We clean supermarkets, schools and clinics under contract, and we run and repair our machines ourselves. We need a compact autonomous floor scrubber robot that washes and dries hard floors in one pass among the public.

1. We plan on 2,500 machines a year, at a works price of about €4,000 each.
2. Size, parked: at most 650 mm long, 580 mm wide and 780 mm high, to pass our 600 mm gates and park under counters.
3. Mass: at most 65 kg dry, with its battery.
4. Cleaned path: at least 430 mm, and to within 30 mm of a wall that the machine runs along.
5. It carries 15 kg of water, takes back at least 10 L before it needs emptying, and holds at least 0.3 L of loose litter.
6. It works at 0.5 m/s for 1.5 hours on one charge, with a working load of 400 W. It must use our 24 V, 10 A lithium chargers.
7. It works unaided on 2% slopes. One person can push it up 10%, with up to 200 N, and it holds itself there, laden, if power fails.
8. It keeps cleaning over raised floor joints 4 mm high.
9. Whatever is emptied or rinsed daily comes out without tools. Our technicians change wearing parts on site with hand tools.
10. It lives with water, grit and mild alkaline detergent.
11. It must notice people, shelves and stair edges, stop on contact, and have a stop control within easy reach. IEC 63327 applies.

The designer's answer:

**What the floor and the gates ask for**

Laden, the machine weighs 55 + 15 = 70 kg if I hold the dry mass to 55. A 10% slope then pulls with 70 × 9.81 × 0.1 = 69 N, and a 2% slope with 14 N. The working load needs 400 W × 1.5 h = 600 Wh. A 24 V, 30 Ah pack holds 720 Wh, or 1.8 hours, and a charge at 10 A suits it.

For scrubbing I compare discs with a roller. One 430 mm disc takes 430 of the 650 mm length. Two small discs fit, but they push litter aside and need a separate sweeping stage. A roller throws litter backwards into a bin, so I take a 70 mm roller. However long it is, it can't reach the wall: its belt drive takes 23 mm beyond the bristles, and the bumper with its rub strip and side play another 15, which makes 38 against the 30 allowed. Two 100 mm side brushes at x ±190 therefore sweep the edges inward. The roller is 330 long and overlaps each of them by 25 mm.

From front to rear come bumper, side brushes, roller, litter hopper, drive wheels, squeegee and a trailing mop. The hopper lies between roller and tyres, and its back is curved round the tyre.

**Water that moves without tipping the balance**

Two tanks one behind the other would shift 10 kg by about 137 mm as the floor is washed. That is 13 N m, or 39 N moved between front and rear casters. I nest the recovery tank inside the clean tank instead, so the water stays over nearly the same spot. The outer tub is 374 × 274 × 312 mm, 32 L, and the well takes 268 × 220 × 288 mm, 17 L. That leaves about 15 L, as the side bulges roughly make up for the walls.

The fan pulls about 0.07 bar, which loads the lid with 7,000 Pa × 0.059 m² = 413 N. Ribs under the lid carry this and hold the recovery tank's rim apart, and the tank's walls are fluted.

The clean tank is a closed hollow shape, so it is rotationally moulded in HDPE. The recovery tank, tray and lid are injection moulded in PP.

**Grip, drive and pushing by hand**

A geared drive resists being pushed, so I use direct-drive hub motors in 130 mm wheels. Each gives 4 N m, together 8 / 0.065 = 123 N. The slope takes 14 N, the mop 4 and rolling about 14, some 32 N before the squeegee's drag. The roller sweeps backwards, so it pushes the robot along rather than holding it back. The spring-applied brakes hold 6 / 0.065 = 92 N against the slope's 69.

Each wheel hangs on a sprung arm with 155 N on the tyre. The spring gives 10 N/mm × 19.5 mm = 195 N, which is 125 N at the tyre, and the drive's own weight adds the rest. The pivot is only 54 mm above the floor and 84 behind the axle, so full drive takes 61.5 × 54 / 84 = 40 N off a tyre. If the squeegee's drag brings the pull to 70 N, the tyres need a friction coefficient of about 0.26, which a wet floor must prove.

A fixed push bar at a useful height breaks the 780 mm limit. The handle therefore forms the rim of the top and folds up through 120°, to about 0.98 m. A push of 200 N there, 351 mm from the pivot, puts 200 × 351 / (2 × 26) = 1,350 N on each locking notch. Tangs and pawls are 6.35 mm steel, and the handle is glass-filled nylon.

**Keeping brush and blades on the floor**

The roller's 120 W motor gives 0.48 N m. A 3:1 toothed belt makes that about 1.3 N m after losses, at 800 rpm. With some 55 N on the floor, the roller keeps turning up to a friction coefficient of 1.3 / (55 × 0.035) = 0.68. Each side brush has 0.5 N m, or about 10 N at its edge.

The deck hangs on arms and floats off its lift pin. Lifting some 3.5 kg and compressing its spring takes about 100 N, and the self-locking actuator gives 200. A second such actuator works the squeegee through parallel links. With arms of 38 and 85.6 mm its 200 N become 89 N at the blades, against about 30 N of weight.

The squeegee's body is a curved channel that tapers to its tips, with a hose spigot and 18 screw seats. Bent steel would need rolled flanges and welded bosses, so I die-cast it in aluminium.

**A frame and skin for €4,000**

The price decides the frame. Aluminium would save mass, but 65 kg leaves room for steel, which is cheaper to buy and weld. The plates are laser-cut mild steel in three gauges: 1.9, 3.04 and 6.35 mm. Tenons locate them, so the welding fixture stays simple. The thick gauge goes mainly where M6 and M8 pivot threads need length, and the M6 ones are tapped in line after welding.

The covers could be thermoformed, but their screw bosses and openings would then be separate work. At 2,500 a year I injection mould them in ABS, 3 mm thick with about 1° of draft. Edges that would lock a cover on its core become small bonded pieces. Motors, casters, pump, fan, sensors, battery and computer are bought.

**Seeing, stopping, and keeping wires dry**

A lidar looks out of a slot round the front. Two cameras, six ultrasonic sensors and three downward floor sensors back it up. The brakes stop the laden robot from 0.5 m/s in 0.5² / (2 × 92 / 70) = 95 mm. The middle floor sensor sees an edge about 153 mm ahead of the trailing front caster's contact, which leaves 58 mm, or 0.12 s, for reaction. Down a 2% slope the stop takes 0.5² / (2 × 78 / 70) = 112 mm, which leaves 41. The floor sensors must look further ahead, by what a wet braking test shows.

The bumper rides on four track rollers and moves 6 mm. The stop button drops a contactor that cuts every motor and lets the brakes close.

Pump, valve and suction hose stand on the left, and the boards and most cables on the right. A tight tray under the tanks drains to the floor ahead of the squeegee.

**Building it and getting back in**

The frame is welded and powder coated first. The electrical units then go in through the battery bay. Brush deck, squeegee links and wheels follow from below, then covers, tanks, handle, battery, rear cover and bumper. Hopper, squeegee and mop go on last, as the cleaner fits them.

Tanks lift out with the handle up and the lid open. The hopper slides out to the right, and so does the roller after one thumb screw. Two clamping levers free the squeegee, whose hose elbow pulls off by hand, and a toe lever the mop.

**Check against the brief**

- Volume and price: the processes suit 2,500 a year. Price not costed, so the whole parts list must be priced before release; plain steel plate, few gauges, moulded covers and bought drives serve it.
- Size: met. 588 mm long over the mop, at most 650 once the bumper has its soft nose, 527 wide over the rub strip, 703 high at the stop button.
- Mass: to be confirmed by weighing. The target of 55 kg is 10 below the limit.
- Path: met for sweeping, 480 mm, and drying, 500 mm. Missed for roller scrubbing, which is 330 mm; the side brushes do the rest more lightly, and dry, as they run ahead of the spray tube and outside its jets. They need jets of their own, and a trial must show that the squeegee picks up that water too. A longer roller means a new deck and moved side brushes: is this lighter scrub at the edges and along walls enough for you?
- Wall: met for sweeping and drying with the robot touching it, at most 24 and 14 mm. For sweeping that leaves a gap of only 6 mm to steer by, which is to be tested; if it can't keep so close, the side brushes must move out. Missed for the roller, which stays almost 100 mm away.
- Water: about 15 L out and 11 L back, both estimates to be tested by filling. The robot stops when the recovery float shuts, so a full clean tank can't always be used in one go.
- Litter: the hopper has room for about 0.35 L, but its front is open above a low lip. How much stays in is to be tested. Below the lip it holds only 330 × 30 × 10 mm = 0.1 L, a miss, so it needs a thin shutter that the cleaner slides across its mouth from the right before drawing it out. The roller's bristles leave only 2 mm for it, so the fit is to be tried.
- Speed: met, 73.5 rpm on 65 mm radius gives 0.5 m/s.
- Run time: met by calculation, 1.8 h at 400 W from a new 24 V pack, and 1.5 h until it has lost a sixth of its capacity.
- Chargers: 24 V and 10 A fit. Their end voltage, plug and pilot contact must still be compared with our pack and socket.
- Slopes: motor and brake torque suffice, and the push is 69 N plus rolling drag. Wet grip to be tested.
- Joints of 4 mm: to be tested. The blades' rise squeezes a 6.9 mm rubber buffer by 1.8 mm.
- Daily emptying without tools: met. Wearing parts: met with hand tools, though the two blades have twelve screws. A tyre bonded straight to its hub motor could only be changed with the motor, so each is bonded to an aluminium ring that five screws hold to the motor; this leaves 10.5 of 13 mm of rubber. The hopper's flap is bonded on too, so hopper and flap are one spare.
- Water, grit and detergent: to be tested. The roller's bearings are sealed, and every steel part made for the robot is coated or stainless. The roller's motor has no sealing specified and rises through an opening in the base plate, so both need a splash guard or seal. Hopper rail, bearing housing and tyre rings are bare aluminium, to be coated if the detergent attacks them.
- Safety and IEC 63327: missed for the stop on contact, the rest to be tested. Six millimetres of bumper can't absorb a 95 mm stop, so the other sensors must slow the robot first. Anyone they miss is pushed on, so the bumper needs a soft nose in the 62 mm of length still free, clear of the floor sensors' view, its stiffness to be worked out. Even pressed flat, it and the bumper's travel give only 68 mm, and stopping in that takes 70 × 0.5² / (2 × 0.068) = 129 N. The brakes give 92, so the motors must brake too.

Two more weak spots stay open. The side brushes can't be lifted for transport: can you work with that, or do they need a lift? The mop's catch holds only about 20 N, an estimate to be tested; if a floor joint pulls the mop off, the catch needs a stiffer spring.

The model that follows doesn't have six changes yet: the floor sensors' longer view, the side brushes' jets, the hopper's shutter, the splash guard or seal for the roller's motor and its opening, the bumper's soft nose and the motors' braking on contact. I won't release it until they are in and tested.

design.py (build123d, millimetres) builds the pieces and their assembly, and ends with product, the parts list, where each made piece names the folder of its shop programs. Its other words: bodies: what moves as one, the first standing still; joins: how the copies of a body hold; joints: a tree, each at 0 in the pose drawn; stops: copies that meet at the end of a range; loops: pins that close a linkage; couples: gears, screws, belts and cables; followers: pushed along until they touch; rolls: how it runs on the floor; springs: their two ends; cables: drawn only; order: each copy with the way it comes from, and how far; show: about six seconds of the product at work; along: threaded on before the wire is fixed; bends: pressed aside as the other moves; carries: the load of its use; yearly: how many are made in a year; spec: the ratings, loads, sizes and flows of such a product; drives: what moves each axis; tools: tool points with their payload. Part 1 of 5:

FILE: design.py
"""Compact autonomous floor scrubber. Forward is -y, the robot's left is +x, the origin lies under the drive axle."""
import math
from functools import cache

from build123d import *


SIDES = (1, -1)
WALL, DRAFT = 3, 1                  # covers
INSIDE_R = WALL / 2                 # where their walls meet
HANGER, PLATE, SHEET = 6.35, 3.04, 1.9      # steel gauges
BEND_R, EDGE_BREAK = 3.2, 0.3
BOSS_D, PILOT_D = 8.6, 3.5          # bosses for 4.2 thread-forming screws
CLEAR3, CLEAR4 = 3.4, 4.6
SEAT_HOLE = 8.2                     # for a spring seat
RIM_RELIEF = 0.6      # under the rim of a pressed-in cap, where a blade prises it out

# Frame
BASE_Z, SHELF_Z, FAN_PLATE_Z = 128, 318, 360        # undersides
BASE_TOP, SHELF_TOP, FAN_PLATE_TOP = BASE_Z + PLATE, SHELF_Z + PLATE, FAN_PLATE_Z + PLATE
FRAME_X = 190                       # inner face of the side frames
FRAME_OUT = FRAME_X + PLATE
BULKHEAD_Y, COLUMN_Y, RAIL_Y = -185, 128, 218       # front faces
RAIL_BACK = RAIL_Y + PLATE
TENON_PLAY, TENON_SHOULDER = 0.1, 5         # each plate is located by a tenon in a slot, and then welded
FRAME_FEET = [(-74, -48), (120, 160)]       # y of the side frames' tenons in the base plate
SHELF_TENONS, COLUMN_TENONS, FAN_PLATE_TENON, NOSE_TENON, RAIL_TENON = [(-100, -70), (80, 110)], [(335, 355), (570, 600)], (160, 190), (330, 360), 16
CASTER_LEG, CASTER_TENON, BRUSH_LEG, BRUSH_TENON, TAB_TENON = 26, (-8, 8), -25, (0, 14), (-6, 6)
DECK_ARM_TENON, CHEEK_TENON = (-76, -40), (174, 192)

# Plans of the skin: crown of the end, corner radius, crown of the side, and the y at which the side is widest
DARK_PLAN, WHITE_PLAN, REAR_PLAN = (2000, 48, 7000, 240), (2000, 46, 2000, 0), (3500, 47, 7000, 76)
DARK_END, DARK_HALF, REAR_END = -229, 235, 240
WHITE_ROWS = [(350, -229, 229), (450, -229, 229.5), (560, -222, 224), (700, -207, 207)]     # z, front, half width
COLUMN_ROWS = [(450, 239, 227), (572, 237.5, 218.5), (705, 229, 204.5)]                     # z, rear, half width
SEAM_IN = 10                        # depth of the groove between the dark and the white covers
SEAM = [(-235, 368), (-218, 373), (-205, 380), (-190, 389), (-162, 403), (-120, 418), (-70, 433), (-14, 447), (48, 458), (118, 465), (170, 468)]     # y, z
DARK_CREASE = [(-240, 353), (-229, 355), (-215, 358), (-190, 369), (-161, 385), (-119, 407), (-70, 426), (-14, 441), (48, 451), (118, 459), (170, 461)]
WHITE_CREASE = [(-240, 381), (-229, 385), (-215, 392), (-190, 415), (-161, 436), (-119, 455), (-70, 466), (-14, 471), (48, 473), (118, 474), (170, 475)]
SWOOSH = [(-215, 505), (-190, 546), (-162, 573), (-127, 596), (-71, 623), (-15, 638), (47, 649), (135, 655)]
RIM = [(-235, 654), (-70, 667), (170, 669)]         # underside of the push handle
HANDLE_TOP = [(-215, 682), (-171, 687), (-129, 692), (-58, 697), (12, 699), (82, 700), (130, 700)]
BELT_SEAM_Y, REAR_SEAM_Y, CONSOLE_Z, COLUMN_FRONT = -170, 158, 630, 125
TANK_SEAM = [(-119, 400), (-123, 456), (-129, 690)]
WAIST_Z = 168                       # below it the rear, the door and the flanks stand in a little
FOOT_X = 204                        # joint of the nose and the bevels under its flanks
RETURN_X = 205                      # inner edge of the side covers' flanges
SIDE_BOSSES = [(-90, 355), (40, 209), (140, 165), (60, 365), (145, 560)]    # y, z
BELT_BOSSES = [(s * x, 348) for s in SIDES for x in (100, 145)]             # x, z
SHELL_BOSSES = [(s * x, z) for s in SIDES for x, z in ((128, 440), (145, 630))]
FACE_BOSSES = [(s * x, z) for s in SIDES for x, z in ((62, 500), (108, 610))]

# Lidar slot
FLOOR_Z, CEILING_Z, CEILING_SLOPE = 240, 297, 2.3   # the ceiling's height is that at the front
WEDGE_NOSE, WEDGE_END = (24, -123), (224, 81)
LIDAR_Y, LIDAR_Z, LIDAR_PITCH, LIDAR_PLUG = -165, 292, 46, (0, -155)
CEILING_BOSSES = [(s * 150, y) for s in SIDES for y in (-140, -20)]
FLOOR_SCREWS = [(y, 226) for y in (-170, -60)]

# Face, lights, pods, badges
FACE_EDGE = [(48, 665), (121, 654), (117, 562), (105, 466)]                 # x, z
FACE_TIP_Z, CHEVRON_TIP_Z = 438, 403
WINDOW_Y, WINDOW_Z, WINDOW_SIZE = -216, 552, (162, 29)
LAMP = [(194, 608, 4), (176, 593, 2), (175, 545, 120), (150, 471, 4), (162, 447, 5), (198, 545, 150), (197, 600, 2)]
STRIP, STRIP_Y = [(190, 597, 3), (197, 469), (203, 288, 3), (240, 328), (240, 551)], 203
POD_SIZE, POD_Z = (48, 27), 327
POD_SEATS = [((0, -228), 0), *(((s * 192.5, -215), s * 30) for s in SIDES), *(((s * 224.5, -132), s * 87) for s in SIDES)]      # centre of the face, heading
BADGE_D, BADGE_Y, BADGE_Z = 88, 59, 391
SPRUE_HOLE = 8                      # behind the badge

# Bumper
BUMPER_Y, BUMPER_HALF, BUMPER_BACK, BUMPER_LOW, BUMPER_TRAVEL = -255, 254, -7, 28, 6
CAP_D, CAP_HOLE, CAP_Z = 30, 30.2, 190
FRONT_CAPS = [(s * x, z) for s in SIDES for x, z in ((162, CAP_Z), (62, 112))]
SIDE_CAPS = (-151, -40)
HOOP_Y = -232                       # front of the bumper's steel hoop
HOOP_PLAY, ROLLER_SIZE = 1.3, (16, 6)       # it runs on four track rollers, and has side play so that one corner can give alone
SENSOR_DIP, SENSOR_AT, SENSOR_WINDOW = 60, (10.5, -6.35), (20, 10)          # the floor sensors look down from the roofs of their pockets
POCKETS = [(0, 173, 0), *((s * 177, 139, s * 13) for s in SIDES)]           # x, z of the brow, and the lean
RUB_Z, RUB_END, BUMPER_RETURN_X = 49, -176, 236
ARCH_R = 73

# Rear cover and console
RECESS_Y, RECESS_Z, RECESS_TILT = 229, 540, 1.5
DOOR_HALF, DOOR_LOW, DOOR_HIGH, DOOR_Y = 127, 134, 358, 238
DOOR_PIN = (-112, 225)
LATCH_Z = 251
PADS, PAD_Y = [(0, 533), *((s * 120, 96) for s in SIDES)], (238.3, 236.6, 236.6)
POWER_Z, SPEAKER_Z, REAR_POD_Z = 585, 465, 388
SOCKET_X, SOCKET_Z, SOCKET_PITCH, SOCKET_HOLE = 86, 443, 50, 25
KEY_AT, PLUG_AT = (95, 497), (-156, 251)
PANEL_AT, PANEL_TILT = (184, 671.5), 30             # y, z of the screen's middle
SCREEN_SIZE, BUTTON_X, BUTTON_DOWN = (156, 84), 120, 11
CONSOLE_TAB_Y, CONSOLE_TAB_Z, CONSOLE_TENON = 163, 652, (190, 201)
CONSOLE_BOSSES = [(s * 153, CONSOLE_TAB_Y + a * 17) for s in SIDES for a in SIDES]

# Handles, lid and tanks
HANDLE_PIVOT, HANDLE_LUG, HANDLE_SWING = (152, 680), (171.2, 188), 120
LID_PIVOT, LID_HALF, LID_LOW, HINGE_X, LID_SWING = (134, 692), 168, 674, 112, 125
LID_LATCH_AT, LID_LATCH_HALF, LATCH_WALL = (-144, 677.5), 16, 1.5           # y, z of its screw
TANK_WALL, TANK_LOW, TANK_DECK, TANK_FRONT, TANK_BACK = 3.5, 328, 640, -156, 120
TANK_FEET = [(s * 161, y) for s in SIDES for y in (-108, 70)]               # out of the robot the clean tank stands on these, with its valve clear
TANK_FOOT_D, TANK_FOOT_R, TANK_SOLE = (32, 25), 6, TANK_LOW - 20            # across the root and the sole
TANK_FOOT_PLAY = 1.5                                                        # each foot hangs free in a cup of the tray
BAIL_PIVOT, BAIL_X, BAIL_HEAD_X, BAIL_RING = (-2, 650), 188, 214, 41        # the pins' heads, and how far in from them their rings sit
WELL_HALF, WELL_FRONT, WELL_BACK, WELL_Z = 134, -126, 94, 352
WELL_MIDDLE, GATE_SUNK = (0, (WELL_FRONT + WELL_BACK) / 2), 1.5             # the recovery tank's gate lies in a dimple, clear of the well's floor
BUCKET_RIM, PORT_X, PORT_Z, ELBOW_PITCH = 668, 60, 632, 52
INSERT_Y, RING_Y, INSERT_NECK = WELL_BACK - 5, 11, 15                       # strainer and float cage, and their O-rings
RIM_FACE, FLUTE_X, FLUTE_Y = BUCKET_RIM - 1.3, (25, 90), 45                 # of the recovery tank
GRIP_AT, GRIP_D, GRIP_HALF = (-22, 648), 19.05, 128.55                      # the bar across its mouth
STRUT_X = (-70, 0, 70)                                                      # ribs under the lid
PORT_SEAL = (42, 24, 9.5)                                                   # outside, bore, thickness
FILLER_AT, OUTLET_AT, COUPLING_HOLE = (-164, 86), (85, 60), 20.5
DRAIN_AT, DRAIN_END, TRAY_RIM = (135, 103), 300, 349                        # of the tank tray
TRAY_SCREWS = [(s * 120, y) for s in SIDES for y in (-110, 90)]
HANDLE_STOP = (179.2, 679.9)
# The raised handle is locked on both sides: a pawl drops into the notch of a steel tang
TANG_X, TANG_R, TANG_SCREWS, NOTCH_SIZE, PAWL_ANGLE = 174.4, 26, [(106, 681), (122, 681)], (9, 6), -135
PAWL_PIVOT, PAWL_LIFT, PAWL_SEAT = (164, 635.5), 8.3, (196, 630)
HANDLE_WEB = [(180.9, 98), (181.5, 80), (183, 80), (188, 120.5), (184.3, 120.5)]       # x, y: it carries the bar's inner wall past the tang into the lug

# Pivots: 8 mm shoulder screws in flanged bushes
BUSH_D, BUSH_FLANGE, END_PLAY, SHOULDER = 10, 1.1, 0.6, 5

# Wheels and casters
WHEEL_R, TYRE_X, TYRE_WIDTH, RIM_D, TREAD_BLOCKS = 65, 187, 42, 104, 26
TYRE_RING_D, TYRE_FLANGE, TYRE_SCREWS = 109, 2, [polar(45.5, 72 * k) for k in range(5)]     # each tyre is bonded to a ring that screws to its motor
ARM_X, ARM_WEB_Z, ARM_PIVOT, ARM_STOP_Y = (132, 180), 24, (84, 54), 58      # a low pivot, so that driving unloads the tyre little
ARM_SPRING, ARM_SWING = (156, 30), (-4, 6)                                  # the wheel rises 6 and drops 9
CASTERS = [(0, -203), *((s * 160, 142) for s in SIDES)]
CASTER_R, CASTER_TRAIL, CASTER_TOP = 25, 15, 68

# Brushes
BRUSH_AT, BRUSH_R, BRUSH_WAIST, BRUSH_MOTOR_Z = (190, -194), 50, 36, 50 + PLATE
BRUSH_SHAFT_END, BRUSH_FLAT = 23.8, 5.6
ROLLER_Y, ROLLER_Z, ROLLER_D, ROLLER_LENGTH = -121, 46, 70, 330
DECK_X, DECK_TOP, DECK_FRONT, DECK_BACK = 166, 88, -161, -28
DECK_OUT = DECK_X + PLATE
DECK_PIVOT, DECK_ARM_X, DECK_LIFT_AT, DECK_STROKE = (30, 105), 100, (-70, 104), (-10, 7)
DECK_SPRING_AT, BELT_TAKE_UP = (-55, -70), 3
MOTOR_Z, PULLEY_D, PULLEY_X = ROLLER_Z + 73.6, (13.6, 42.2), 173.5          # 15 and 45 teeth of 3 mm pitch, 240 mm belt
SPRAY_AT, SPRAY_D = (-153, 77), 7.938
COVER_SCREWS = [(ROLLER_Y - 25, 25), (ROLLER_Y + 25, 25), (ROLLER_Y + 31, 78)]
IDLER_SCREW, IDLER_PEG = (-96.5, 79), (-140, 81.3)                          # both lie under the bumper's arch
HOUSING_SCREWS = [polar(20.5, 90 + 120 * k) for k in range(3)]
HOPPER_X, HOPPER_Y, HOPPER_Z, HOPPER_WALL = (-173, 161.4), (-84, -70), (16, 82.4), 2.2      # a drawer between the roller and the right tyre
HOPPER_BRIM, HOPPER_MAGNET, FLAP_TIP = 4, (-73, 29), (-99, 10)
FLAP_X = (HOPPER_X[0] + HOPPER_WALL + 0.3, HOPPER_X[1] - HOPPER_WALL - 0.3)
HOPPER_DRAINS = [(40 * k - 140, -68) for k in range(8)]
RAIL_SCREWS, RAIL_LOW = [(x, -57) for x in (-130, 30, 130)], 78             # of the hopper's rail

# Squeegee and mop
REAR_ARC, FRONT_ARC = (231, 685), (204, 1140)       # y in the middle, and radius, of the beam's faces
BEAM_HALF, BEAM_Z, BLADE_HALF, BLADE, CLAMP = 238, (14, 34), 250, 2, 3
CLAMP_Z, CLAMP_SCREW_Z, BLADE_LOW = (11, 33), 22, 0
NOTCHES, NOTCH_TOP = [40 * k - 180 for k in range(10)], 6
REAR_SCREWS_X, FRONT_SCREWS_X = (55, 163, 226), (55, 163, 212)
SPIGOT_Y, GUIDE_AT = 217.5, (232, 185.3, 40)
CARRIER_TOP = BEAM_Z[1] + PLATE
YOKE_TOP, LATCH_STUD, LATCH_SWING = CARRIER_TOP + PLATE, (5, 14), 60
CARRIER_SCREWS = [(s * 85, 213) for s in SIDES]
LATCH_SCREWS = [(s * 120, 209) for s in SIDES]
LINK_X, LINK_FRAME, LINK_CARRIER, LINK_SPACING, LINK_TAIL = 30, (100, 68), (185, 58), 30, 38
LINK_LENGTH = math.dist(LINK_FRAME, LINK_CARRIER)
LINK_SLOPE = math.degrees(math.atan2(LINK_CARRIER[1] - LINK_FRAME[1], LINK_CARRIER[0] - LINK_FRAME[0]))
LINK_IN = LINK_X + PLATE + BUSH_FLANGE
BUFFER = (12, 3.1, 10)                              # in the upper link's tail: width, underside, top
TONGUE_Y, TONGUE_Z, TONGUE_HALF, CATCH_Y = (244, 293), 68.2, 18, 262
LEVER_PIVOT, LEVER_SPRING_Y, LEVER_SWING, TROUGH_Z = (276, 79.5), 289, 14, 74
MOP_PAD, MOP_RIM, MOP_SCREWS = 5, 14, [(s * 75, y) for s in SIDES for y in (266, 290)]
MOP_FLOAT, MOP_HANGS_AT, MOP_SPRING_AT, MOP_SPRING_Z = 6, 15.5, (47, 262), (62, 90)        # the plate floats under its bracket

# Units on the base plate: centre, and their screws about it
COMPUTER = ((-97, -153), [(a * 58, b * 38) for a in SIDES for b in SIDES])
WHEEL_DRIVER = ((-97, 54), [(a * 30, b * 38) for a in SIDES for b in SIDES])
PUMP = ((130, 95), [(0, -25), (0, 25)])
VALVE = ((130, -10), [(0, -10), (0, 10)])
CONTACTOR = ((70, -45), [(-20, 0), (20, 0)])
FLOW_METER = ((75, 60), [(0, -12), (0, 12)])
BOARD_AT, BOARD_SIZE, BOARD_Z = (-97, -48), (150, 100), BASE_TOP + 12
BOARD_HOLES = [(a * 70, b * 45) for a in SIDES for b in SIDES]
BATTERY_Y, BATTERY_SCREWS = (106, 217), [(s * 70, 224) for s in SIDES]
BATTERY_LUG, BATTERY_TOP_SCREWS = 4, [(s * 40, FAN_PLATE_Z - BASE_Z + PADS[1][1]) for s in SIDES]
FAN = ((-60, 178), [polar(30, 90 + 120 * k) for k in range(3)])             # this and the next two on the fan plate
FUSE = ((88, 196), [(-14, 0), (14, 0)])
VACUUM_SWITCH = ((15, 170), [(0, -10), (0, 10)])
BATTERY_HEIGHT, BATTERY_SOCKET = 178, (-80, 200)
FRONT_RAIL_Y, FRONT_RAIL_Z, BUMPER_SPRING_X, BUMPER_SWITCH_X, SWITCH_REACH = -205, 197, 110, 135, 16.5
HOSE_WAY, CABLE_WAY, WATER_WAY, DRAIN_WAY, EXHAUST_WAY = (152, 194), (-152, 158), (130, -72), (119, 168), (-152, 204)
WHEEL_WAYS, BRUSH_WAYS = {s: (s * 178, -60) for s in SIDES}, {1: (145, -194), -1: (-178, -154)}
LAMP_X, LAMP_Z, CHEVRON_LAMP_Z, DEPTH_PLUG_Z = 172, 530, 428, 622
CABLE_HOLE, EXHAUST_HOLE, HARNESS_HOLE, BASE_LEADS = 16, 34, 50, [WATER_WAY, *WHEEL_WAYS.values(), *BRUSH_WAYS.values()]
NOSE_LEADS = [(0, WINDOW_Z), (0, DEPTH_PLUG_Z), (0, CHEVRON_LAMP_Z), *((s * LAMP_X, LAMP_Z - 50) for s in SIDES)]
PLUGS = {       # pin 1 of each header, on the board
    "contactor": (47, 41), "roller": (32, 43), "left brush": (18, 42), "right brush": (8, 42), "pump": (-2, 42), "valve": (-12, 42), "contactor coil": (-22, 42),
    "emergency stop": (-34, 42),
    "power button": (-49, 42), "battery": (57.16, 41), "lidar": (-68, 26), "screen": (-68, 16), "computer": (-68, 2), "front lights": (-68, -12), "rear lights": (-68, -24),
    "front pods": (-60, -42), "rear pod": (-45, -42), "floor sensors": (-28, -42), "computer can": (-8, -42), "wheel can": (5, -42), "bumper": (19, -42), "go button": (35, -42),
    "fan speed": (50, -42), "flow meter": (15, -21), "vacuum switch": (27, -21), "charger": (27, 1),
    "deck lift": (68, -1), "squeegee lift": (68, -19)}


# ---------------------------------------------------------------- Plain bodies that the features are made of

def spot(axis, u, v, w):
    """The point at (u, v) across the axis and w along it; u, v are (y, z), (x, z) or (x, y)."""
    return Vector({"x": (w, u, v), "y": (u, w, v), "z": (u, v, w)}[axis])


def outline(axis, points, w):
    """A closed wire across the axis. A third figure rounds a corner; "arc" marks the middle of an arc."""
    at = [spot(axis, p[0], p[1], w) for p in points]
    marks = [p[2] if len(p) > 2 else 0 for p in points]
    ends = []
    for k, (p, r) in enumerate(zip(at, marks)):
        if r and r != "arc":
            a, b = (at[k - 1] - p).normalized(), (at[(k + 1) % len(at)] - p).normalized()
            half = math.acos(a.dot(b)) / 2
            ends.append((p + a * (r / math.tan(half)), p + (a + b).normalized() * (r / math.sin(half) - r), p + b * (r / math.tan(half))))
        else:
            ends.append((p, None, p))
    edges = []
    for k, (first, middle, last) in enumerate(ends):
        after = (k + 1) % len(at)
        if middle is not None:
            edges.append(Edge.make_three_point_arc(first, middle, last))
        if marks[after] == "arc":
            edges.append(Edge.make_three_point_arc(last, at[after], ends[(after + 1) % len(at)][0]))
        elif marks[k] != "arc" and (ends[after][0] - last).length > 1e-5:
            edges.append(Edge.make_line(last, ends[after][0]))
    return Wire(edges)


def grown(points, by):
    """The outline moved outward; inward if by is negative."""
    at = [Vector(p[0], p[1]) for p in points]
    hand = math.copysign(1, sum(a.cross(b).Z for a, b in zip(at, at[1:] + at[:1])))
    out = []
    for k, p in enumerate(at):
        a, b = (p - at[k - 1]).normalized(), (at[(k + 1) % len(at)] - p).normalized()
        q = p + Vector(a.Y + b.Y, -a.X - b.X) * (hand * by / (1 + a.dot(b)))
        r = points[k][2] if len(points[k]) > 2 else 0
        out.append((q.X, q.Y, r if r in (0, "arc") else max(r + by * math.copysign(1, hand * a.cross(b).Z), 0.3)))
    return out


def rect(u0, u1, v0, v1, r=0):
    return [(u0, v0, r), (u1, v0, r), (u1, v1, r), (u0, v1, r)]


def oval(width, height, u=0, v=0):
    return rect(u - width / 2, u + width / 2, v - height / 2, v + height / 2, min(width, height) / 2)


def both(points):
    """A half outline with u >= 0, completed by its mirror image."""
    return [*points, *((-p[0], *p[1:]) for p in reversed(points) if p[0])]


def flipped(points, side):
    return [(side * p[0], *p[1:]) for p in points]


def prism(axis, points, start, end):
    return Solid.extrude(Face(outline(axis, points, start)), spot(axis, 0, 0, end - start))


def flare(axis, *levels):
    """A ruled body through (outline, place along the axis) pairs."""
    return Solid.make_loft([outline(axis, points, w) for points, w in levels], ruled=True)


def drafted(axis, points, start, end, angle=DRAFT):
    """The outline at start, narrowing toward end."""
    return flare(axis, (points, start), (grown(points, -abs(end - start) * tan(angle)), end))


def block(x0, x1, y0, y1, z0, z1):
    return prism("z", rect(x0, x1, y0, y1), z0, z1)


def rod(axis, u, v, start, end, d, d_end=None):
    plane = Plane(spot(axis, u, v, start), z_dir=spot(axis, 0, 0, end - start))
    return Solid.make_cone(d / 2, d_end / 2, abs(end - start), plane) if d_end else Solid.make_cylinder(d / 2, abs(end - start), plane)


def spun(points):
    """A body of revolution about z, from (radius, z) points."""
    return Solid.revolve(Face(outline("y", points, 0)), 360, Axis.Z)


def boss(axis, u, v, tip, root):
    """A drafted boss with the pilot hole of a thread-forming screw."""
    length, taper = abs(root - tip), 2 * tan(0.55)
    depth = min(length, 36.5)
    return rod(axis, u, v, tip, root, BOSS_D, BOSS_D + taper * length) - rod(axis, u, v, tip, tip + math.copysign(depth, root - tip), PILOT_D, PILOT_D - taper * depth)


def faceted(facets, back, rise=0):
    """A body whose face is made of facets with three or four corners, carried along y to a flat back."""
    sides = {(a, b) for f in facets for a, b in zip(f, f[1:] + f[:1])}
    rim = [(a, b) for a, b in sides if (b, a) not in sides]
    behind = lambda p: (p[0], back, p[2] + rise)
    faces = [patch(f) for f in [*facets, *([a, b, behind(b), behind(a)] for a, b in sorted(rim))]]
    faces.append(Face(Wire([Edge.make_line(behind(a), behind(b)) for a, b in sorted(rim)])))
    return Solid(Shell(faces)).fix()


def patch(corners):
    a, b, c, d = (Vector(p) for p in (*corners[:3], corners[-1]))
    if abs((b - a).cross(c - a).normalized().dot(d - a)) < 1e-7:
        return Face(Wire.make_polygon(corners))
    return Face.make_surface_from_curves(Edge.make_line(a, b), Edge.make_line(d, c))


def tan(degrees):
    return math.tan(math.radians(degrees))


def polar(r, degrees):
    return r * math.cos(math.radians(degrees)), r * math.sin(math.radians(degrees))


def height(table, y):
    """The z of a styling line at y."""
    (y0, z0), (y1, z1) = next(((a, b) for a, b in zip(table, table[1:]) if y <= b[0]), table[-2:])
    return z0 + (z1 - z0) * (y - y0) / (y1 - y0)


def beside(table, lift, far, fall=0):
    """All that lies between a styling line, lifted, and the height far; fall: from the robot's right to its left."""
    line = [Vector(-300, y, z + lift) for y, z in table]
    corners = [line[-1], Vector(-300, table[-1][0], far), Vector(-300, table[0][0], far), line[0]]
    curve = Edge.make_three_point_arc(*line) if len(line) == 3 else Edge.make_spline(line)
    return Solid.extrude(Face(Wire([curve, *(Edge.make_line(a, b) for a, b in zip(corners, corners[1:]))])), (600, 0, -fall))


def handed(shape, side):
    return shape if side > 0 else shape.mirror(Plane.YZ)


def creases(solid, where, outer, shortest=0):
    """The sharp outer (or inner) corners whose middles lie where asked, each as its edge and its two faces."""
    faces = {}
    for face in solid.faces():
        for edge in face.edges().filter_by(lambda e: e.length > shortest and where(e @ 0.5)):
            faces.setdefault(edge, []).append(face)
    turns = {edge: pair[0].normal_at(edge @ 0.5) - pair[-1].normal_at(edge @ 0.5) for edge, pair in faces.items()}
    return {edge: faces[edge] for edge, turn in turns.items() if turn.length > 0.43 and solid.is_inside(edge @ 0.5 + turn.normalized() * 0.3) != outer}


def rounded(body, radius, where, outer=True, shortest=0):
    """The body with a fillet on those corners. A rounded hollow leaves no notch between a moulding's walls."""
    solid = body.solid()
    return solid.fillet(radius, list(creases(solid, where, outer, shortest)))


def coves(body, radius):
    """Fillets for the inner corners of a faceted wall; each runs out before the point where several facets meet."""
    def section(edge, faces, along, sunk):
        p = edge @ (along / edge.length)
        a, b = (face.normal_at(p) for face in faces)
        middle = (a + b).normalized()
        centre = p + middle * (radius / middle.dot(a) - sunk)
        arc = Edge.make_three_point_arc(*(centre - way * radius for way in (a, middle, b)))
        return Wire([arc, Edge.make_line(arc @ 1, p - middle), Edge.make_line(p - middle, arc @ 0)])
    return [Solid.make_loft([section(edge, faces, along, sunk) for along, sunk in ((1, 0.7), (4, 0.04), (edge.length - 4, 0.04), (edge.length - 1, 0.7))], ruled=True)
            for edge, faces in creases(body.solid(), lambda p: True, False, 20).items()]


# ---------------------------------------------------------------- The skin; t moves each face inward

def plan(shape, end, half, t, stop):
    """The three arcs of one side of a plan (end, corner, flank), each as a function from 0 to 1 to (x, y)."""
    crown, corner, flank, widest = shape
    way = math.copysign(1, end)
    end_centre, flank_centre = Vector(0, end - way * crown), Vector(half - flank, widest)
    x, y = half - corner, 0
    for _ in range(12):
        y = end_centre.Y + way * math.sqrt((crown - corner) ** 2 - x * x)
        x = flank_centre.X + math.sqrt((flank - corner) ** 2 - (y - widest) ** 2)
    turns = [way * 90, math.degrees(math.atan2(y - end_centre.Y, x)), math.degrees(math.atan2(y - widest, x - flank_centre.X)),
             math.degrees(math.asin((stop - widest) / (flank - t)))]
    arc = lambda centre, r, a, b: lambda f: centre + Vector(polar(r - t, a + (b - a) * f))
    return [arc(c, r, a, b) for c, r, a, b in zip((end_centre, Vector(x, y), flank_centre), (crown, corner, flank), turns, turns[1:])]


def ring(shape, end, half, t, stop, z):
    """A plan as a closed wire, level or following a styling line z(y)."""
    nose, corner, flank = plan(shape, end, half, t, stop)
    other = lambda arc: lambda f: Vector(-arc(1 - f).X, arc(1 - f).Y)
    arcs = [other(flank), other(corner), lambda f: nose(2 * f - 1), corner, flank]
    if callable(z):
        edges = [Edge.make_spline([arc(k / 4) + Vector(0, 0, z(arc(k / 4).Y)) for k in range(5)], parameters=list(range(5))) for arc in arcs]
    else:
        edges = [Edge.make_three_point_arc(*(arc(f) + Vector(0, 0, z) for f in (0, 0.5, 1))) for arc in arcs]
    return Wire([*edges, Edge.make_line(edges[-1] @ 1, edges[0] @ 0)])


def groove(shape, end, half, crease, t, stop, near, far):
    """The bevel that runs from a crease in to the seam, as a funnel from the height near to far."""
    way, t = math.copysign(1, far - near), 0.73 * t
    line = lambda f: lambda y: height(crease, y) * (1 - f) + height(SEAM, y) * f - way * t
    rows = [(-6, near), (-0.3 * SEAM_IN, line(-0.3)), (1.4 * SEAM_IN, line(1.4)), (1.8 * SEAM_IN, far)]
    return Solid.make_loft([ring(shape, end, half, inset + t, stop, z) for inset, z in rows], ruled=True)


@cache
def dark_hull(t):
    return Solid.extrude(Face(ring(DARK_PLAN, DARK_END, DARK_HALF, t, 165, 45)), (0, 0, 440))


@cache
def dark_body(t):
    return dark_hull(t) & groove(DARK_PLAN, DARK_END, DARK_HALF, DARK_CREASE, t, 168, 40, 490)


@cache
def white_hull(t, narrower=0):
    return Solid.make_loft([ring(WHITE_PLAN, end - narrower, half - narrower, t, 130 + narrower, z) for z, end, half in WHITE_ROWS])


@cache
def white_body(t):
    bevelled = white_hull(t) & groove(WHITE_PLAN, WHITE_ROWS[0][1], WHITE_ROWS[0][2], WHITE_CREASE, t, 134, 710, 340)
    return bevelled - (beside(SWOOSH, -0.75 * t, 690) - white_hull(t, 1.2))


@cache
def column_hull(t):
    return Solid.make_loft([ring(REAR_PLAN, end, half, t, 120, z) for z, end, half in COLUMN_ROWS])


@cache
def rear_hull(t):
    rows = [(45, 1.5, 1.5), (WAIST_Z - 2, 1.5, 1.5), (WAIST_Z + 3, 0, 0), (460, 0, 0), (470, 2.5, 11)]      # z, and how far the back and the sides stand in
    return Solid.make_loft([ring(REAR_PLAN, REAR_END - back, DARK_HALF - side, t, 118, z - 0.45 * t) for z, back, side in rows], ruled=True) + column_hull(t)


def ceiling_z(y):
    return CEILING_Z - (y - DARK_END) * tan(CEILING_SLOPE)


def pod_place(seat):
    """z points out of the pod's face."""
    (x, y), heading = seat
    return Pos(x, y, POD_Z) * Rot(0, 0, heading) * Rot(90, 0, 0)


def pod_bore(seat):
    return pod_place(seat) * prism("z", oval(*POD_SIZE), -16, 3)


def pod_opening(seat):
    """A pod's hole, with the dished rim round it."""
    hole = oval(*POD_SIZE)
    return pod_bore(seat) + pod_place(seat) * flare("z", (grown(hole, -1), -1), (grown(hole, 10), 2.6))


def side_outline(t, past=0):
    """A side cover seen along x; t moves the edges that have a flange, past those that butt on the next cover."""
    r, front, back, top = ARCH_R + t, BELT_SEAM_Y - past, REAR_SEAM_Y + past, CONSOLE_Z + past
    return [(front, ceiling_z(front) + t), (84 + t, ceiling_z(84) + t), (81 + t, FLOOR_Z - t), (t, FLOOR_Z - t), (t, WHEEL_R + math.sqrt(r * r - t * t)),
            (polar(r, 40)[0], WHEEL_R + polar(r, 40)[1], "arc"), (r, 60 + t), (back, 67 + t), (back, top), (front, top)]


def side_bounds(t, past=0):
    return flare("x", (side_outline(t, past), RETURN_X - past), (side_outline(t + 0.45, past), 240))


@cache
def side_body(t, top=None):
    """The left flank: the dark body and the column's side, with the facets round the lidar slot. It ends at the seam, or at top."""
    column = column_hull(t) & prism("z", [(195, COLUMN_FRONT - 0.5 + t), (245, COLUMN_FRONT + 0.3 + t), (245, 164), (195, 164)], 455, 645)
    facets = flare("x", ([(-180, 293), (82, 283), (79, 242), (-180, 242)], 224 - 1.3 * t), ([(-180, 312), (168, 333), (113, 225), (-180, 225)], 238 - 1.3 * t))
    waist = prism("x", [(170, WAIST_Z + 2 + t), (20, 124 + t), (20, 30), (170, 30)], 215, 245) - dark_hull(t + 1.4)
    return (dark_body(t) & (top or beside(SEAM, t / 3, 30))) + column - facets - waist


def side_cover(side):
    walls_meet = lambda p: p.X > RETURN_X + 11 and BELT_SEAM_Y < p.Y < REAR_SEAM_Y and not WAIST_Z - 30 < p.Z < WAIST_Z      # the waist is only a shallow step
    with BuildPart() as cover:
        add(side_body(0) & side_bounds(0))
        add(rounded(side_body(WALL) & side_bounds(WALL, 3), INSIDE_R, walls_meet, shortest=50), mode=Mode.SUBTRACT)
        add([boss("x", y, z, FRAME_OUT, 240) & side_body(WALL / 2).fuse(block(190, 210, y - 6, y + 6, z - 6, z + 6)) for y, z in SIDE_BOSSES])
        add([pod_opening(POD_SEATS[3]), rod("x", BADGE_Y, BADGE_Z, 220, 240, SPRUE_HOLE)], mode=Mode.SUBTRACT)
    return handed(cover.part, side)


def make_left_side_cover():
    return side_cover(1)


def make_right_side_cover():
    return side_cover(-1)


def belt_region(t=0):
    return beside(SEAM, t, 200) & prism("x", [(-240, ceiling_z(-240) - t), (BELT_SEAM_Y + t, ceiling_z(BELT_SEAM_Y) - t), (BELT_SEAM_Y + t, 420), (-240, 420)], -250, 250)


def corner_scoops(t):
    hole = oval(*POD_SIZE)
    return [pod_place(seat) * flare("z", (grown(hole, 3 + 0.4 * t), -0.6 - t), (grown(hole, 9 + t), 6)) for seat in POD_SEATS[1:3]]


def make_sensor_belt():
    with BuildPart() as belt:
        add(dark_body(0) & belt_region())
        add([pod_place(seat) * drafted("z", grown(oval(*POD_SIZE), 8.6), -10, 0.5, 32) for seat in POD_SEATS[1:3]])      # collars of the corner pods
        add(dark_body(WALL) - corner_scoops(WALL), mode=Mode.SUBTRACT)
        add([boss("y", x, z, BULKHEAD_Y, -235) & dark_hull(WALL / 2) for x, z in BELT_BOSSES])
        add([pod_opening(POD_SEATS[0]), *corner_scoops(0)], mode=Mode.SUBTRACT)
        add([pod_bore(seat) for seat in POD_SEATS[1:3]], mode=Mode.SUBTRACT)
    return belt.part


def ahead_of_seam(gap):
    return prism("x", [(-260, 340), (TANK_SEAM[0][0] - gap, 340), *((y - gap, z) for y, z in TANK_SEAM), (-260, TANK_SEAM[-1][1])], -260, 260)


@cache
def shell_body(t):
    """The white nose, with the riser between lid and handle and a finger scoop at each top corner."""
    riser = flare("y", (rect(-61 + t, 61 - t, 640, 688 - t, 4 - 2 * t / 3), -181 + t), (rect(-62 + t, 62 - t, 640, 689 - t, 4 - 2 * t / 3), -150))
    scoops = [handed(flare("y", ([(160 - t, 662), (168 - t / 2, 648 - t), (230, 648 - t), (230, 662)], -230),
                           ([(190 - t, 670), (196 - t / 2, 654 - t), (230, 654 - t), (230, 670)], -158 + t)), s) for s in SIDES]
    return (white_body(t) & beside(RIM, -1 - t, 300)) + riser - scoops


def face_outline():
    return both([*FACE_EDGE, (0, FACE_TIP_Z)])


def face_opening():
    """Where it runs out through the top of the shell, the ledge under the handle ends in a blunt edge"""
    x, z = grown(face_outline(), 0.5)[1][:2]
    back = BULKHEAD_Y - 0.5
    return prism("y", grown(face_outline(), 0.5), -240, back) + prism("z", both([(x - 0.3, -240), (x - 0.7, -206), (x - 13, back)]), z - 2, z + 8)


def chevron_outline():
    x, z = FACE_EDGE[-1]
    return both([(0, FACE_TIP_Z - 0.6), (x, z - 0.6), (x - 2, z - 10), (0, CHEVRON_TIP_Z)])


def foot_plan():
    """Its inner side, the joint with the nose, leans by 3.5 degrees."""
    return [(FOOT_X + 2.2, -230), (290, -230), (290, -110), (FOOT_X + 2.2 - 120 * tan(3.5), -110)]


def flank_foot(lift):
    return beside(WHITE_CREASE, lift, 380) & prism("z", foot_plan(), 380, 459)


def make_left_flank_foot():
    """The bevel under the nose's flank would lock the shell on its core; it is bonded on with a lap"""
    with BuildPart() as foot:
        add(white_body(0) & ahead_of_seam(0.8) & beside(SEAM, 0.4, 700) & flank_foot(10))
        add([white_body(WALL + 1.4), beside(WHITE_CREASE, 0.9, 500) - white_body(WALL + 0.15)], mode=Mode.SUBTRACT)
    return foot.part


def make_right_flank_foot():
    return handed(make_left_flank_foot(), -1)


def make_front_shell():
    walls_meet = lambda p: p.Y < -170 and (380 < p.Z < 440 or p.Z > 650 and abs(p.X) < 150)       # at the crease, under the ledge and in the riser
    with BuildPart() as shell:
        add(shell_body(0) & ahead_of_seam(0.8) & beside(SEAM, 0.4, 700))
        add(rounded(shell_body(WALL), INSIDE_R, walls_meet, shortest=20), mode=Mode.SUBTRACT)
        add(prism("z", rect(-190, 190, TANK_FRONT - 3, -100, 22), 630, 700), mode=Mode.SUBTRACT)        # mouth of the tank bay
        add([boss("y", x, z, BULKHEAD_Y, -235) & white_hull(WALL / 2) for x, z in SHELL_BOSSES])
        add([handed(flank_foot(1), s) for s in SIDES], mode=Mode.SUBTRACT)
        openings = [grown(chevron_outline(), 0.5), *(grown(flipped(LAMP, s), 0.5) for s in SIDES)]
        add([face_opening(), *(prism("y", points, -240, BULKHEAD_Y - 0.5) for points in openings)], mode=Mode.SUBTRACT)
    return shell.part


def lens(points, brim, end):
    """A flush lens, with a brim that is bonded behind the shell."""
    tapered = lambda edge, by: flare("y", (grown(edge, by - 0.3), -240), (grown(edge, by - 0.3 + (end + 240) * tan(0.6)), end))
    with BuildPart() as part:
        add(white_hull(0) & tapered(points, 0))
        add(white_hull(WALL + 0.1) & tapered(brim, 0))
        add(white_hull(2.4) & tapered(points, -2), mode=Mode.SUBTRACT)
        add(white_hull(WALL + 2), mode=Mode.SUBTRACT)
    return part.part


def make_left_lamp_lens():
    return lens(LAMP, [(u - 5, v, r) for u, v, r in LAMP[:4]] + LAMP[4:], -186)


def make_right_lamp_lens():
    return handed(make_left_lamp_lens(), -1)


def make_chevron_lens():
    points = chevron_outline()
    return lens(points, both([*points[:2], (points[2][0], points[2][1] - 5), (6, CHEVRON_TIP_Z - 4)]), -200)


def face_body(t, back=BULKHEAD_Y - 1):
    """The shield: a bevelled frame, a brow that looks down, the camera's band and the chin."""
    rim = [(0, -213, 665), *((x, y, z) for (x, z), y in zip(FACE_EDGE, (-212, -208, -218.5, -225.5))), (0, -229, FACE_TIP_Z)]
    crest = [(0, -217, 649), (47, -216.5, 649), (103, -214, 638), (101, -222, 562), (91, -228, 481), (0, -232, 456)]
    deep, brow, band, chin = (0, -193, 611), (82, -194, 609), (95, WINDOW_Y, 570), (91, WINDOW_Y, 534)
    middle = lambda p: (0, *p[1:])
    facets = [[rim[k], rim[k + 1], crest[k + 1], crest[k]] for k in range(5)]
    facets += [[crest[0], crest[1], deep], [crest[1], crest[2], brow, deep], [crest[2], crest[3], band], [crest[2], band, brow], [deep, brow, band, middle(band)],
               [middle(band), band, chin, middle(chin)], [band, crest[3], chin], [crest[3], crest[4], chin], [middle(chin), chin, crest[4], crest[5]]]
    facets += [[(-x, y, z) for x, y, z in reversed(f)] for f in facets]
    return faceted([[(x + 0.0, y + 1.1 * t, z) for x, y, z in f] for f in facets], back)


def make_face_panel():
    with BuildPart() as panel:
        add(face_body(0))
        add(coves(panel.part, INSIDE_R))
        add(face_body(WALL, -180), mode=Mode.SUBTRACT)
        add(coves(panel.part, WALL))
        ledge = lambda y, z: [(y - 1.1, z + 2.5), (BULKHEAD_Y - 1, z + 2.9), (BULKHEAD_Y - 1, z + 0.4), (y + 0.3, z, INSIDE_R), (y - 1.8, z - 4), (y - 2.5, z - 4)]
        roots = both([(0, -210.4, 662.3), (48, -209.4, 662.3), (119.5, -205.5, 651.5)])
        add(flare("x", *((ledge(y, z), x) for x, y, z in sorted(roots))))      # flange under the handle
        add([boss("y", x, z, BULKHEAD_Y, -235) & face_body(WALL / 2, -180) for x, z in FACE_BOSSES])
        pane = rect(-WINDOW_SIZE[0] / 2, WINDOW_SIZE[0] / 2, WINDOW_Z - WINDOW_SIZE[1] / 2, WINDOW_Z + WINDOW_SIZE[1] / 2, 8)
        add(prism("y", grown(pane, 0.6), WINDOW_Y - 1, WINDOW_Y + 1.6), mode=Mode.SUBTRACT)
        add(prism("y", grown(pane, -3), WINDOW_Y, WINDOW_Y + 5), mode=Mode.SUBTRACT)
        add(prism("y", rect(-10, 10, 620, 645, 1), -230, -187), mode=Mode.SUBTRACT)       # eye of the depth camera
    return panel.part


def make_camera_window():
    with BuildPart() as window:
        with BuildSketch():
            RectangleRounded(*WINDOW_SIZE, 8)
        extrude(amount=2)
    return window.part


def make_badge():
    """A raised ring round a plain disc."""
    r = BADGE_D / 2
    with BuildPart() as badge:
        add(spun([(0, 0), (r, 0), (r - 0.3, 1.5), (r - 3, 3, "arc"), (r - 6, 1.8), (0, 1.8)]))
    return badge.part


def wedge_outline(t):
    (x0, y0), (x1, y1) = WEDGE_NOSE, WEDGE_END
    return both([(x0 - 0.4 * t, y0 + t, 6), (x1 + 20 - 1.4 * t, y1 + 20), (x1 + 20 - 1.4 * t, 120)])


def ceiling_body(t):
    """All that lies above the ceiling, or behind the wedge."""
    above = prism("x", [(-240, ceiling_z(-240) + t), (110, ceiling_z(110) + t), (110, 330), (-240, 330)], -240, 240)
    pad = drafted("z", rect(-32 + t, 32 - t, LIDAR_Y - 32 + t, LIDAR_Y + 32 - t, 5), 300, LIDAR_Z + t, 2)
    return above + pad + drafted("z", wedge_outline(t), 300, FLOOR_Z - 5)


def make_slot_ceiling():
    with BuildPart() as ceiling:
        add(rounded(ceiling_body(0), INSIDE_R, lambda p: 280 < p.Z < 300 and WEDGE_NOSE[1] - 2 < p.Y < 100, outer=False) & block(-223, 223, -240, WEDGE_END[1], FLOOR_Z + 0.5, 320) & dark_hull(WALL + 0.4))
        add([prism("x", side_outline(-0.4, 0.4), s * (RETURN_X - 0.4), s * 240) for s in SIDES], mode=Mode.SUBTRACT)
        add(rounded(ceiling_body(WALL), INSIDE_R, lambda p: abs(p.Z - LIDAR_Z - WALL) < 0.01 and abs(p.X) < 40), mode=Mode.SUBTRACT)
        add([boss("z", x, y, SHELF_Z, 280) & ceiling_body(WALL / 2) for x, y in CEILING_BOSSES])
        add([rod("z", a * LIDAR_PITCH / 2, LIDAR_Y + b * LIDAR_PITCH / 2, 285, 300, CLEAR3) for a in SIDES for b in SIDES], mode=Mode.SUBTRACT)
        add(rod("z", *LIDAR_PLUG, 285, 300, 14), mode=Mode.SUBTRACT)
    return ceiling.part


FLOOR_NOTCHES = [*(rect(x - 8, x + 8, -220, -201) for x in (-135, 0, 135)), *(flipped(rect(174, 210, y - 20, y + 20), s) for s in SIDES for y in SIDE_CAPS)]

def floor_body(t):
    tray = drafted("z", rect(-FRAME_OUT - WALL - 0.4 + t, FRAME_OUT + WALL + 0.4 - t, -211 + t, 120, 12 - t), 218 - t, FLOOR_Z - t)
    return tray - [drafted("z", grown(notch, t), FLOOR_Z + 1, FLOOR_Z - 2 - t, 8) for notch in FLOOR_NOTCHES]


def make_slot_floor():
    with BuildPart() as floor:
        add(floor_body(0) & block(-220, 220, -220, 52, 218, 250))
        add(rounded(floor_body(WALL), 1.2, lambda p: p.Z > FLOOR_Z - 10 and p.Y < 60), mode=Mode.SUBTRACT)
        add(prism("z", wedge_outline(8), 230, 250), mode=Mode.SUBTRACT)       # open behind the wedge
        add([rod("x", y, z, -210, 210, CLEAR4) for y, z in FLOOR_SCREWS], mode=Mode.SUBTRACT)
    return floor.part


def bumper_plan(t):
    return both([(BUMPER_HALF - 3 - t, BUMPER_Y + t, 42 - t), (BUMPER_HALF + 0.2 - t, 10)])


def pocket_place(pocket):
    x, z, lean = pocket
    return Pos(x, BUMPER_Y, z) * Rot(0, -lean, 0)


def sensor_place(pocket):
    """On the back of the pocket's roof; the sensor looks along -y."""
    return pocket_place(pocket) * Pos(0, *SENSOR_AT) * Rot(SENSOR_DIP, 0, 0) * Pos(0, WALL, 0)


def sensor_window(by=0):
    width, length = SENSOR_WINDOW
    return rect(-width / 2 - by, width / 2 + by, -length / 2 - by, length / 2 + by)


def pocket_body(t):
    """A floor sensor's pocket: a sloping roof that carries the sensor, and a trough that runs out downward."""
    roof = lambda y: SENSOR_AT[1] - (y - SENSOR_AT[0]) * tan(90 - SENSOR_DIP) + t / polar(1, 90 - SENSOR_DIP)[0]
    mouth = both([(21 + t, roof(-0.5), 3 + t), (21 + t, -34, 30), (12 + t, -58 - 2.1 * t, 6 + t)])
    floor = both([(14 + t, roof(20 + t), 1.5 + t / 2), (13.5 + t, -16, 2), (10 + t, -20 - 0.25 * t, 2)])
    return flare("y", (mouth, -0.5), (floor, 20 + t))


@cache
def bumper_body(t):
    hull = prism("z", bumper_plan(t), 20, 250)
    shoulder = Pos(0, BUMPER_Y, 0) * Rot(0.55, 0, 0) * Pos(0, -BUMPER_Y, 0) * flare("z", (bumper_plan(t - 8), 10), (bumper_plan(t - 8), 216 - 0.4 * t),
            (bumper_plan(t + 9), 238.5 - t))
    r = CAP_HOLE / 2 + t
    cup = spun([(0, -1), (r + 0.03 * t, -1), (r, 4.5), (r - 0.6, HOOP_Y - BUMPER_Y - WALL + t, INSIDE_R + t), (0, HOOP_Y - BUMPER_Y - WALL + t)])
    cups = [Pos(x, BUMPER_Y, z) * Rot(-90, 0, 0) * cup for x, z in FRONT_CAPS]
    return (hull & shoulder) - [*cups, *(pocket_place(p) * pocket_body(t) for p in POCKETS)]


def bumper_profile(t):
    """The bumper seen along x: cut away for the wheel and the brush deck."""
    return [(-270, BUMPER_LOW - 2 * t), (-161 - t, BUMPER_LOW - 2 * t), (-158 - t, 87 + t, 26 + t), (-68 - t, 88 + t), (-50 - t, 120 + t, "arc"), (BUMPER_BACK - t, 139 + t),
            (BUMPER_BACK - t, 260), (-270, 260)]


def bumper_opening():
    """Round the slot floor."""
    return both([(212, -219, 12), (216, 20)])


def make_bumper():
    with BuildPart() as bumper:
        add(bumper_body(0) & prism("x", bumper_profile(0), -270, 270))
        add(rounded(bumper_body(WALL), INSIDE_R, lambda p: p.Z > BUMPER_LOW and p.Y < BUMPER_BACK), mode=Mode.SUBTRACT)
        add(prism("z", bumper_opening(), 225, 250), mode=Mode.SUBTRACT)
        add([rod("y", x, z, HOOP_Y - 5, HOOP_Y + 1, CLEAR4) for x, z in FRONT_CAPS], mode=Mode.SUBTRACT)
        add([rod("x", y, CAP_Z, s * 240, s * 260, CAP_HOLE) for y in SIDE_CAPS for s in SIDES], mode=Mode.SUBTRACT)
        add([sensor_place(p) * prism("y", sensor_window(), -WALL - 1, 1) for p in POCKETS], mode=Mode.SUBTRACT)
    return bumper.part


def make_left_bumper_return():
    """The turned-in edge round the wheel and the brush deck would lock the bumper on its core; it is bonded on"""
    wall = lambda near, far: flare("x", (bumper_profile(far), BUMPER_RETURN_X), (bumper_profile(near), BUMPER_HALF))
    with BuildPart() as edge:
        add(wall(0, 0.4) & bumper_body(WALL + 0.05) & drafted("x", rect(-200, 10, BUMPER_LOW, 226), BUMPER_HALF, BUMPER_RETURN_X))
        add([rounded(wall(3.2, 2.8) & bumper_body(WALL + 2.5), 1.2, lambda p: p.X > BUMPER_RETURN_X + 9 and p.Y > -170 and p.Z < 220), prism("x", bumper_profile(9), 230, 260)], mode=Mode.SUBTRACT)
    return edge.part


def make_right_bumper_return():
    return handed(make_left_bumper_return(), -1)


def make_rub_strip():
    """A half-round rubber strip round the foot of the bumper."""
    path = Wire(outline("z", both([(BUMPER_HALF - 3, BUMPER_Y, 42), (BUMPER_HALF - 2.05, RUB_END)]), RUB_Z).edges().filter_by(lambda e: e.center().Y < RUB_END - 1))
    with BuildPart() as strip:
        with BuildSketch(Plane(path @ 0, z_dir=path % 0)):
            Circle(11)
        sweep(path=path)
        add([rod("y", s * (BUMPER_HALF - 2.2), RUB_Z, RUB_END - 22, RUB_END + 0.5, 23.4) for s in SIDES])       # end caps
        add(prism("z", bumper_plan(-0.05), 20, 80), mode=Mode.SUBTRACT)
    return strip.part


def make_cap():
    """A soft plug with a ring; it closes a screw cup or an access hole."""
    r = CAP_D / 2
    with BuildPart() as cap:
        add(spun([(0, 1.5), (r - 2.4, 1.5), (r - 0.6, 0.2), (r - 0.6, -0.6), (r + 0.1, -0.8), (r + 0.5, -1.8), (r + 0.5, -2.8), (r - 0.5, -4), (r - 2, -4), (r - 2.2, -0.5),
                  (0, -0.5)]))
    return cap.part


RECESS = Pos(0, RECESS_Y, RECESS_Z) * Rot(RECESS_TILT, 0, 0) * Pos(0, 0, -RECESS_Z)      # y = 0 is the floor of the rear recess
COLUMN_BACK_FACE = Pos(0, 236.95, POWER_Z) * Rot(2.6, 0, 0) * Pos(0, 0, -POWER_Z)       # y = 0 touches the cover at the power button


def wing(t):
    """A bevelled arrow, whose flat floor runs out where the cover curves away."""
    floor = [(69, 584), (82, 597), (186, 598), (186, 547), (83, 570)]
    return COLUMN_BACK_FACE * flare("y", (grown(floor, 0.5 * t), -4.3 - t), (grown(floor, 7 + t), 0.8))


@cache
def rear_body(t):
    floor = both([(28, 502, 18), (40, 532, 5), (136, 527, 32), (148, 110)])
    recess = RECESS * rounded(flare("y", (grown(floor, 0.5 * t), -t), (grown(floor, 7 + t), 13)), INSIDE_R, lambda p: p.Y < 1)
    vents = [flare("y", (grown(rect(s * 57 - 16, s * 57 + 16, 614, 622), 0.5 * t), 230.5 - t), (grown(rect(s * 57 - 24, s * 57 + 24, 609, 627), 1.2 * t), 236.5)) for s in SIDES]
    floor_y = RAIL_BACK + WALL - t
    cups = [rod("y", x, z, y + 8, floor_y, 13.4 + 2 * t, 13.2 - (y - floor_y) / 40 + 2 * t) for (x, z), y in zip(PADS, PAD_Y)]
    return rear_hull(t) - recess - vents - [handed(wing(t), s) for s in SIDES] - cups


def rear_profile(t=0):
    return prism("x", [(REAR_SEAM_Y + t, 67), (250, 75), (250, CONSOLE_Z), (REAR_SEAM_Y + t, CONSOLE_Z)], -250, 250)


def strip_opening(side):
    """A rebate for the lens, round a window."""
    points = flipped(STRIP, side)
    return prism("y", grown(points, 0.5), STRIP_Y - 0.5, 250) - rear_hull(1.6) + prism("y", grown(points, -4), STRIP_Y + 4, 250)


def speaker_holes():
    rings = [polar(r, 360 * k / n) for r, n in ((15, 16), (10.5, 8), (5.5, 4)) for k in range(n)]
    return [(u, SPEAKER_Z + v) for u, v in [(0, 0), *rings]]


def socket_screws():
    return [(SOCKET_X + a * SOCKET_PITCH / 2, SOCKET_Z + b * SOCKET_PITCH / 2) for a in SIDES for b in SIDES]


def make_rear_cover():
    with BuildPart() as cover:
        add(rear_body(0) & rear_profile())
        deep = block(-250, 250, 100, 250, DOOR_HIGH - 20, RECESS_Z + 5)        # lower down, the recess runs out
        add([rounded(rear_body(WALL) & deep, INSIDE_R, lambda p: p.Y > 200 and DOOR_HIGH < p.Z < RECESS_Z + 4), rear_body(WALL) - deep], mode=Mode.SUBTRACT)
        add([strip_opening(s) for s in SIDES], mode=Mode.SUBTRACT)
        add(prism("y", rect(-DOOR_HALF, DOOR_HALF, DOOR_LOW, DOOR_HIGH, 3), 220, 250), mode=Mode.SUBTRACT)
        add(prism("y", rect(DOOR_HALF - 5, DOOR_HALF + 6, LATCH_Z - 17, LATCH_Z + 17, 2), 220, 250), mode=Mode.SUBTRACT)
        add(prism("y", both([(78, 60), (72, 92, 5)]), 220, 250), mode=Mode.SUBTRACT)      # room for the squeegee's tongue
        pod, flange = oval(*POD_SIZE, 0, REAR_POD_Z), rect(-31.3, 31.3, -31.3, 31.3, 6.3)
        add([prism("y", pod, 220, 250), flare("y", (grown(pod, -1), 231.7), (grown(pod, 10), 235.2))], mode=Mode.SUBTRACT)
        add(POWER_BUTTON * spun([(13.2, 0.5), (14.2, -0.8), (17.5, 0.5)]), mode=Mode.SUBTRACT)
        add(on_recess(SOCKET_X, SOCKET_Z) * (drafted("z", grown(flange, 5.5), -0.5, 1.8, 50) - drafted("z", flange, -1, 2, -5)))       # bead round the charge socket
        holes = [(0, POWER_Z, 22.3), (SOCKET_X, SOCKET_Z, SOCKET_HOLE), (*KEY_AT, 12), (*PLUG_AT, CAP_HOLE), *((x, z, CLEAR4) for x, z in PADS),
                 *((x, z, 2) for x, z in speaker_holes()), *((x, z, CLEAR4) for x, z in socket_screws())]
        add([rod("y", x, z, 215, 250, d) for x, z, d in holes], mode=Mode.SUBTRACT)
    return cover.part


def make_left_rear_lens():
    with BuildPart() as strip:
        add(rear_hull(0) & prism("y", STRIP, STRIP_Y, 250))
        add(rear_hull(1.55), mode=Mode.SUBTRACT)
    return strip.part


def make_right_rear_lens():
    return handed(make_left_rear_lens(), -1)


def make_rear_pad():
    """With its squeegee and tanks off, the robot can be tipped back on to three of these; each hides a screw."""
    with BuildPart() as pad:
        add(flare("z", (oval(46, 26), RIM_RELIEF), (oval(45.6, 25.6), 2.8), (oval(42, 22), 4.8)))
        add(rod("z", 0, 0, RIM_RELIEF, -8, 13.8, 13.6) - rod("z", 0, 0, RIM_RELIEF, -8, 8, 8.4))
    return pad.part


def door_body(t):
    x, y = DOOR_HALF - 3 - t, DOOR_Y - t
    across = prism("z", [(x + 0.4, 215), (x, y, 4 - 2 * t / 3), (-x + 24, y), (-x + 5, y - 1.5, t), (-x, y - 6, t), (-x - 0.3, 215)], 100, 400)
    return across & prism("x", [(215, DOOR_LOW + 2.6 + t), (y - 1.3, DOOR_LOW + 3 + t, t / 2), (y - 1.3, WAIST_Z - 3), (y + 1, WAIST_Z + 5), (y + 1, DOOR_HIGH - 3 - t),
                                (215, DOOR_HIGH - 2.6 - t)], -200, 200)


def make_battery_door():
    with BuildPart() as door:
        add(door_body(0) & block(-200, 200, 219, 250, 100, 400))
        add(rounded(door_body(WALL), INSIDE_R, lambda p: p.Y > 216 and p.Z > LATCH_Z), mode=Mode.SUBTRACT)
        add(rod("z", *DOOR_PIN, 100, 400, 4.3), mode=Mode.SUBTRACT)
        add(block(DOOR_HALF - 16, DOOR_HALF, 215, 250, LATCH_Z - 17, LATCH_Z + 17), mode=Mode.SUBTRACT)      # seat of the latch
    return door.part


PANEL = Pos(0, *PANEL_AT) * Rot(-PANEL_TILT, 0, 0)      # z points out of the console's panel


@cache
def console_body(t):
    roof = prism("x", [(COLUMN_FRONT - 0.7 + t, 620), (COLUMN_FRONT + t, 696 - t, 10 - t), (176 - 0.3 * t, 696 - t, 20 - t), (250, 644 - 1.2 * t), (250, 620)], -240, 240)
    return (column_hull(t) & roof) - PANEL * prism("y", both([(146 + 0.5 * t, -t), (166 + 1.2 * t, 30)]), -70, 80)


def make_console():
    with BuildPart() as console:
        add(console_body(0) & block(-250, 250, 100, 260, CONSOLE_Z, 720))
        add(rounded(console_body(WALL), INSIDE_R, lambda p: p.Z > CONSOLE_Z, shortest=8), mode=Mode.SUBTRACT)
        add(block(-FRAME_OUT - 2, FRAME_OUT + 2, 120, 130, 620, 658), mode=Mode.SUBTRACT)
        add([handed(prism("z", rect(HANDLE_LUG[0] - 9, FRAME_X, 115, 198, 3), 650, 720), s) for s in SIDES], mode=Mode.SUBTRACT)
        add([prism("z", rect(s * HINGE_X - 21, s * HINGE_X + 21, 115, 141, 2), 650, 720) for s in SIDES], mode=Mode.SUBTRACT)
        reach = polar(SCREEN_SIZE[1] / 2, PANEL_TILT)[0]
        add(prism("z", rect(-SCREEN_SIZE[0] / 2, SCREEN_SIZE[0] / 2, PANEL_AT[0] - reach, PANEL_AT[0] + reach, 2), 640, 720), mode=Mode.SUBTRACT)
        add([PANEL * rod("z", s * BUTTON_X, BUTTON_DOWN, -6, 2, 22.5) for s in SIDES], mode=Mode.SUBTRACT)
        add([boss("z", x, y, CONSOLE_TAB_Z + PLATE, 700) & console_body(WALL / 2) for x, y in CONSOLE_BOSSES])
    return console.part


@cache
def handle_body(t):
    """The left half of a round-topped bar that follows the top of the white covers."""
    def section(arc, f):
        p, along = arc(f), (arc(f + 0.001) - arc(f - 0.001)).normalized()
        top = height(HANDLE_TOP, p.Y) - t
        bar = outline("y", [(-15.5 + t, 645 - t), (15.5 - t, 645 - t), (14.3 - t, top, 18 - t), (-14.3 + t, top, 8 - t)], 0)
        return Pos(p) * Rot(0, 0, math.degrees(math.atan2(along.Y, along.X)) - 90) * bar
    nose, corner, flank = (Solid.make_loft([section(arc, k / 4) for k in range(5)]) for arc in plan(WHITE_PLAN, -214, 213, 15, COLUMN_FRONT))
    return nose + corner + (flank - prism("x", [(COLUMN_FRONT - 2 - t, 630), (COLUMN_FRONT - 3 - t, 710), (140, 710), (140, 630)], 150, 250))


def under_handle(lift=0):
    return beside(RIM, lift, 600) + prism("y", both([(FACE_EDGE[0][0], FACE_EDGE[0][1] + 1 + lift), (FACE_EDGE[1][0] + 60, FACE_EDGE[1][1] - 8 + lift)]), -245, -175)


def handle_lug(t):
    (y, z), (x0, x1) = HANDLE_PIVOT, HANDLE_LUG
    side = [(95 + t, 660 - t), (y + 12.5 - t, 660 - t), (y + 12 - t, z + 17 - t, 19 - t), (96 + t, z + 17 - t, 8 - t)]
    return prism("x", side, 160, 200) & prism("y", [(x0 - 0.15 + t, 655), (x1 + 0.15 - 1.3 * t, 655), (x1 - 0.3 - 1.3 * t, 700), (x0 + 0.3 + t, 700)], 90, 170)
